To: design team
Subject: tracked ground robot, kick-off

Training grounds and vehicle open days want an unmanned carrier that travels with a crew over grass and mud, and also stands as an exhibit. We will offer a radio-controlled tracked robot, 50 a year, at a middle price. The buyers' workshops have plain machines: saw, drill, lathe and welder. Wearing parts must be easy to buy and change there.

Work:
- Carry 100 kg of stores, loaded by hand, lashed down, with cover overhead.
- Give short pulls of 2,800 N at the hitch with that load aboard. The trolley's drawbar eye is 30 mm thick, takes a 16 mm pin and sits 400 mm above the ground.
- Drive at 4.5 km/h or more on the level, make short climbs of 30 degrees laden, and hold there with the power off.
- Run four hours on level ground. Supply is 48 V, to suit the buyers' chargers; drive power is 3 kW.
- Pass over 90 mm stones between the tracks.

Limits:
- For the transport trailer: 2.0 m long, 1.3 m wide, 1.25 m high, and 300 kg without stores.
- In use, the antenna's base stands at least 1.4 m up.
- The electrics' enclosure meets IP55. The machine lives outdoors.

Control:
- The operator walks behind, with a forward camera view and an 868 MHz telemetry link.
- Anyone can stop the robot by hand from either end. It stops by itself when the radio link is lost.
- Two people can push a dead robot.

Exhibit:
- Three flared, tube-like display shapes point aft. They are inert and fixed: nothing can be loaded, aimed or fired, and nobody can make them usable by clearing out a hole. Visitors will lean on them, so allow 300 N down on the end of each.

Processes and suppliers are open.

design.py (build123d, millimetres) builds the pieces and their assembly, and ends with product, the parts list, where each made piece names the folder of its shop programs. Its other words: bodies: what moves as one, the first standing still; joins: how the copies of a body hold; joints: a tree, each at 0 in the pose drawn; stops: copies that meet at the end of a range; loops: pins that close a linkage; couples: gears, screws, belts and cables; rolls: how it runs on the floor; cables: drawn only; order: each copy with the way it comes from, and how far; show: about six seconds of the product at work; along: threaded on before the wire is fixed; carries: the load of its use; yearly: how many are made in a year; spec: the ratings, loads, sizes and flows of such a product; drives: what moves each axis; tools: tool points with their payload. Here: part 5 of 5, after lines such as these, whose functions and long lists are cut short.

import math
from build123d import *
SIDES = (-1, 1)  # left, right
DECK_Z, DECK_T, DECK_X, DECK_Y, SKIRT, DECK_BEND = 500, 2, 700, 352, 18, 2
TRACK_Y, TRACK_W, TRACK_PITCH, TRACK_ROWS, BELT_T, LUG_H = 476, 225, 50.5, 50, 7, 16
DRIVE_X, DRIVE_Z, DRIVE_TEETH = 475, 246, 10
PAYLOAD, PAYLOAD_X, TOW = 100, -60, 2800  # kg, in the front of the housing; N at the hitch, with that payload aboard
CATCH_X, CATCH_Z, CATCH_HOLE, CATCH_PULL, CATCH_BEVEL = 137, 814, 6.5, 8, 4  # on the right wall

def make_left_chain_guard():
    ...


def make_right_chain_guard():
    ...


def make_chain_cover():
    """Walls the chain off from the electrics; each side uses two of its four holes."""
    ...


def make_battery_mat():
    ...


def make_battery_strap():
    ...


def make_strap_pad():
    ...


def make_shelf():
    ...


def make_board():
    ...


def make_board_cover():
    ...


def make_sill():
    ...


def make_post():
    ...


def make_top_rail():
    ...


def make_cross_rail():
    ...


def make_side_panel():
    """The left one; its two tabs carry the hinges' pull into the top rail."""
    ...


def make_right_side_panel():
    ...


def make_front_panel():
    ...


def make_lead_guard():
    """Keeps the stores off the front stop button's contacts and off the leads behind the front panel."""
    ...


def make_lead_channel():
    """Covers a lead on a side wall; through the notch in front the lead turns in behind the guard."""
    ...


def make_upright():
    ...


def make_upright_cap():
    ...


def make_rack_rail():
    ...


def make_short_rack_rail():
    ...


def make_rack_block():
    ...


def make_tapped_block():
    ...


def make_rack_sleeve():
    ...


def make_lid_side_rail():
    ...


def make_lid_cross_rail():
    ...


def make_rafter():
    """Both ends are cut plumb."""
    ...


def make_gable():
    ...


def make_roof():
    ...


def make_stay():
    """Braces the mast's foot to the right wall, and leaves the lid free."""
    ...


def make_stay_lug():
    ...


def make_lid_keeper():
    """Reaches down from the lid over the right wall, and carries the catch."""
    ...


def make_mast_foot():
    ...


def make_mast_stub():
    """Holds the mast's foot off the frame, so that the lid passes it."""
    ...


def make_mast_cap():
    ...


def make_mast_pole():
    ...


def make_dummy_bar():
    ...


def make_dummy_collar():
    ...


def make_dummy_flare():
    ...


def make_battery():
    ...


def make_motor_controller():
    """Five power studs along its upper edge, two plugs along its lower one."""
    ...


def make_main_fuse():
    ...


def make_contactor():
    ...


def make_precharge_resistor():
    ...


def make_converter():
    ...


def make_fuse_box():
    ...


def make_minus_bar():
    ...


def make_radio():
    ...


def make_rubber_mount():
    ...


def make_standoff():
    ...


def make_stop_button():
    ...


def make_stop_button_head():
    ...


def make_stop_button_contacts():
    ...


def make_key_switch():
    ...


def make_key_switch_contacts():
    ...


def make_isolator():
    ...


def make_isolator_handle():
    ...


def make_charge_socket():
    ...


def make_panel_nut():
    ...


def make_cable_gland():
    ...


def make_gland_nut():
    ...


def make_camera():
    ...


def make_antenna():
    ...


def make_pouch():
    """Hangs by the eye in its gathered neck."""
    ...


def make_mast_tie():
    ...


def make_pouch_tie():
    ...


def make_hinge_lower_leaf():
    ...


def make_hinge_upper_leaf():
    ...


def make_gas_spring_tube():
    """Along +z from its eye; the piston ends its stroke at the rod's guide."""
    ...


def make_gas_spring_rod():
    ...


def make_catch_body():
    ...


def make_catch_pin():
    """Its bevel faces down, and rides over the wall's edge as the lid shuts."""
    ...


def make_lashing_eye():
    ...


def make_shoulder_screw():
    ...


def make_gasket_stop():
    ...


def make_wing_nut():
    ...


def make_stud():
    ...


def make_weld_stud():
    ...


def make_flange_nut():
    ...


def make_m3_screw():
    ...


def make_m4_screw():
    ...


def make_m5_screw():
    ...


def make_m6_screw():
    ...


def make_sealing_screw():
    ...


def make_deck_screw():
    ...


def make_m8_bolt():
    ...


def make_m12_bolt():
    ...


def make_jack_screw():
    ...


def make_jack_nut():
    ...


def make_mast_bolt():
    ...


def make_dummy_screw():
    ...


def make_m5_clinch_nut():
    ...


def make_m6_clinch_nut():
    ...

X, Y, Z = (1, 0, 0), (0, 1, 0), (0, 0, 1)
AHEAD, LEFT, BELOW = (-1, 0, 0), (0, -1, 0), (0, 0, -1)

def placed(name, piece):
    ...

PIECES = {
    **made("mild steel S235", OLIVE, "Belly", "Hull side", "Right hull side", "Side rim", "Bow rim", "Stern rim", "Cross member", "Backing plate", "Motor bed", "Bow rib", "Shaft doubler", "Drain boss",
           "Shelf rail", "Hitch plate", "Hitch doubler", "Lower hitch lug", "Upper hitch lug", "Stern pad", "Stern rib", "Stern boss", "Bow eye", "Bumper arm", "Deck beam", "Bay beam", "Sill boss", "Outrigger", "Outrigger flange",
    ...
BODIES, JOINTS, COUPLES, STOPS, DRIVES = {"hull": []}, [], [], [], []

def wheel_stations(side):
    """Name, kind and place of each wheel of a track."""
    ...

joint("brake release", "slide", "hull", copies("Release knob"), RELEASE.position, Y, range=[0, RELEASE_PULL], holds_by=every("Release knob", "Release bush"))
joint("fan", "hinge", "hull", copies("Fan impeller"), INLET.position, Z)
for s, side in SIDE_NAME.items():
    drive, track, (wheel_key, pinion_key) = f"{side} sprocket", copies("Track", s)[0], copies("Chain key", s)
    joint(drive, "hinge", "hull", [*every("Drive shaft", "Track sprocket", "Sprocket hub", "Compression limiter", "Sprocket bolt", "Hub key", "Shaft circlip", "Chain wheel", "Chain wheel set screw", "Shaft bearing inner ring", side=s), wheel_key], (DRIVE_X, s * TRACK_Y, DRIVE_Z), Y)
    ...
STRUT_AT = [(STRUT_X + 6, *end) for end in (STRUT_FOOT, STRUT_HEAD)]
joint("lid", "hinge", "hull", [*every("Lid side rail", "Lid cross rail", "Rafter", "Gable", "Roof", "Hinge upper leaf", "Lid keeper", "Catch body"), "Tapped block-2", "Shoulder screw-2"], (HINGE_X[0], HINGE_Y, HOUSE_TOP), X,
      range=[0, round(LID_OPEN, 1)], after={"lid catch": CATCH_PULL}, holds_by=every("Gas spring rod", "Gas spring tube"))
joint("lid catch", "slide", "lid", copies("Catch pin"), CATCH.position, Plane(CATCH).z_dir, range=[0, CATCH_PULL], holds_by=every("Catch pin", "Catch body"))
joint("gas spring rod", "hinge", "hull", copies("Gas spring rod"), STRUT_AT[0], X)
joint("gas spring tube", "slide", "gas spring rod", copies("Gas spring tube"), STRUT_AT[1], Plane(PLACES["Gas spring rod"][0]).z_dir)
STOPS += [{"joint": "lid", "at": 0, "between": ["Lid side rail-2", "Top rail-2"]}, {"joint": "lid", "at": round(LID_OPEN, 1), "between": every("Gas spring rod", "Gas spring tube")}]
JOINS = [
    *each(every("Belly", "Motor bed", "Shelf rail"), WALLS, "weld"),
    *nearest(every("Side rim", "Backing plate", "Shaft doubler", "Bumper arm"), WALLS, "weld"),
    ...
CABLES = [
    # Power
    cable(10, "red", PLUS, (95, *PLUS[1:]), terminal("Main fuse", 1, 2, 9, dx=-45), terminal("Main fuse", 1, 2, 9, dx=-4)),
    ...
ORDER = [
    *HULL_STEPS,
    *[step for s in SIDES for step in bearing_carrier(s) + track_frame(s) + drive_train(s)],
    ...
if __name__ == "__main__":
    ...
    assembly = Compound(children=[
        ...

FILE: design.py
        *placed("Jack screw", make_jack_screw()),  # Jack screw
        *placed("Jack nut", make_jack_nut()),  # Jack nut
        *placed("Chain cover", make_chain_cover()),  # Chain cover
        *placed("Left chain guard", make_left_chain_guard()),  # Left chain guard
        *placed("Right chain guard", make_right_chain_guard()),  # Right chain guard
        *placed("Battery", make_battery()),  # Battery
        *placed("Battery mat", make_battery_mat()),  # Battery mat
        *placed("Battery strap", make_battery_strap()),  # Battery strap
        *placed("Strap pad", make_strap_pad()),  # Strap pad
        *placed("Motor controller", make_motor_controller()),  # Motor controller
        *placed("Shelf", make_shelf()),  # Shelf
        *placed("Rubber mount", make_rubber_mount()),  # Rubber mount
        *placed("Main fuse", make_main_fuse()),  # Main fuse
        *placed("Contactor", make_contactor()),  # Contactor
        *placed("Precharge resistor", make_precharge_resistor()),  # Precharge resistor
        *placed("Converter", make_converter()),  # Converter
        *placed("Fuse box", make_fuse_box()),  # Fuse box
        *placed("Minus bar", make_minus_bar()),  # Minus bar
        *placed("Radio", make_radio()),  # Radio
        *placed("Board", make_board()),  # Board
        *placed("Standoff", make_standoff()),  # Standoff
        *placed("Board cover", make_board_cover()),  # Board cover
        *placed("Stop button", make_stop_button()),  # Stop button
        *placed("Stop button head", make_stop_button_head()),  # Stop button head
        *placed("Stop button contacts", make_stop_button_contacts()),  # Stop button contacts
        *placed("Key switch", make_key_switch()),  # Key switch
        *placed("Key switch contacts", make_key_switch_contacts()),  # Key switch contacts
        *placed("Isolator", make_isolator()),  # Isolator
        *placed("Isolator handle", make_isolator_handle()),  # Isolator handle
        *placed("Charge socket", make_charge_socket()),  # Charge socket
        *placed("Panel nut", make_panel_nut()),  # Panel nut
        *placed("Cable gland", make_cable_gland()),  # Cable gland
        *placed("Gland nut", make_gland_nut()),  # Gland nut
        *placed("Camera", make_camera()),  # Camera
        *placed("Sill", make_sill()),  # Sill
        *placed("Post", make_post()),  # Post
        *placed("Top rail", make_top_rail()),  # Top rail
        *placed("Cross rail", make_cross_rail()),  # Cross rail
        *placed("Side panel", make_side_panel()),  # Side panel
        *placed("Right side panel", make_right_side_panel()),  # Right side panel
        *placed("Lashing eye", make_lashing_eye()),  # Lashing eye
        *placed("Front panel", make_front_panel()),  # Front panel
        *placed("Lead guard", make_lead_guard()),  # Lead guard
        *placed("Lead channel", make_lead_channel()),  # Lead channel
        *placed("Upright", make_upright()),  # Upright
        *placed("Upright cap", make_upright_cap()),  # Upright cap
        *placed("Rack rail", make_rack_rail()),  # Rack rail
        *placed("Short rack rail", make_short_rack_rail()),  # Short rack rail
        *placed("Pouch", make_pouch()),  # Pouch
        *placed("Pouch tie", make_pouch_tie()),  # Pouch tie
        *placed("Rack block", make_rack_block()),  # Rack block
        *placed("Rack sleeve", make_rack_sleeve()),  # Rack sleeve
        *placed("Tapped block", make_tapped_block()),  # Tapped block
        *placed("Dummy bar", make_dummy_bar()),  # Dummy bar
        *placed("Dummy collar", make_dummy_collar()),  # Dummy collar
        *placed("Dummy flare", make_dummy_flare()),  # Dummy flare
        *placed("Stud", make_stud()),  # Stud
        *placed("Dummy screw", make_dummy_screw()),  # Dummy screw
        *placed("Lid side rail", make_lid_side_rail()),  # Lid side rail
        *placed("Lid cross rail", make_lid_cross_rail()),  # Lid cross rail
        *placed("Rafter", make_rafter()),  # Rafter
        *placed("Gable", make_gable()),  # Gable
        *placed("Roof", make_roof()),  # Roof
        *placed("Stay", make_stay()),  # Stay
        *placed("Stay lug", make_stay_lug()),  # Stay lug
        *placed("Lid keeper", make_lid_keeper()),  # Lid keeper
        *placed("Catch body", make_catch_body()),  # Catch body
        *placed("Catch pin", make_catch_pin()),  # Catch pin
        *placed("Hinge lower leaf", make_hinge_lower_leaf()),  # Hinge lower leaf
        *placed("Hinge upper leaf", make_hinge_upper_leaf()),  # Hinge upper leaf
        *placed("Gas spring tube", make_gas_spring_tube()),  # Gas spring tube
        *placed("Gas spring rod", make_gas_spring_rod()),  # Gas spring rod
        *placed("Shoulder screw", make_shoulder_screw()),  # Shoulder screw
        *placed("Mast foot", make_mast_foot()),  # Mast foot
        *placed("Mast stub", make_mast_stub()),  # Mast stub
        *placed("Mast cap", make_mast_cap()),  # Mast cap
        *placed("Mast pole", make_mast_pole()),  # Mast pole
        *placed("Mast bolt", make_mast_bolt()),  # Mast bolt
        *placed("Wing nut", make_wing_nut()),  # Wing nut
        *placed("Mast tie", make_mast_tie()),  # Mast tie
        *placed("Antenna", make_antenna()),  # Antenna
        *placed("M3 screw", make_m3_screw()),  # M3 screw
        *placed("M4 screw", make_m4_screw()),  # M4 screw
        *placed("M5 screw", make_m5_screw()),  # M5 screw
        *placed("M5 clinch nut", make_m5_clinch_nut()),  # M5 clinch nut
        *placed("Weld stud", make_weld_stud()),  # Weld stud
        *placed("Flange nut", make_flange_nut()),  # Flange nut
        *placed("M6 screw", make_m6_screw()),  # M6 screw
        *placed("Deck screw", make_deck_screw()),  # Deck screw
        *placed("Sealing screw", make_sealing_screw()),  # Sealing screw
        *placed("Gasket stop", make_gasket_stop()),  # Gasket stop
        *placed("M6 clinch nut", make_m6_clinch_nut()),  # M6 clinch nut
        *placed("M8 bolt", make_m8_bolt()),  # M8 bolt
        *placed("M12 bolt", make_m12_bolt()),  # M12 bolt
    ])

product = {
    "name": "Tracked ground robot",
    "yearly": 50,
    "pieces": PIECES,
    "bodies": BODIES,
    "joins": JOINS,
    "joints": JOINTS,
    "couples": COUPLES,
    "stops": STOPS,
    "loops": [{"between": ["gas spring tube", "lid"], "at": list(STRUT_AT[1]), "axis": list(X)}],
    "drives": DRIVES,
    "tools": [{"on": "Deck-1", "at": [PAYLOAD_X, 0, DECK_Z], "payload_kg": PAYLOAD}],
    "carries": [{"on": ["Deck-1"], "newtons": 10 * PAYLOAD}],
    "rolls": {"along": list(AHEAD), "wheels": [[name, BODIES[name][1]] for s in SIDES for name, kind, *_ in wheel_stations(s) if kind == "Spoked" and "outer" in name]},
    "cables": CABLES,
    "order": ORDER,
    "show": [
        {"move": {"left sprocket": -360, "right sprocket": -360, "roll": DRIVE_TEETH * TRACK_PITCH}, "seconds": 2},
        {"move": {"left sprocket": -720, "right sprocket": -540, "roll": 1.75 * DRIVE_TEETH * TRACK_PITCH}, "seconds": 1.5},
        {"move": {"lid catch": CATCH_PULL}, "seconds": 0.5},
        {"move": {"lid": 90}, "seconds": 1.5},
        {"move": {"lid": 0}, "seconds": 1},
    ],
    "spec": {
        "grams": 230000,
        "volts": 48, "watts": 3000, "run_hours": 4,  # the hours are for level ground, at a mean 550 W
        "ip": 55,  # of the hull; the housing is open
        "loads": [{"on": "Hitch pin-1", "newtons": TOW, "way": list(X)}, {"joint": "left sprocket", "newton_metres": DRIVES[0]["peak"]}],
    },
}
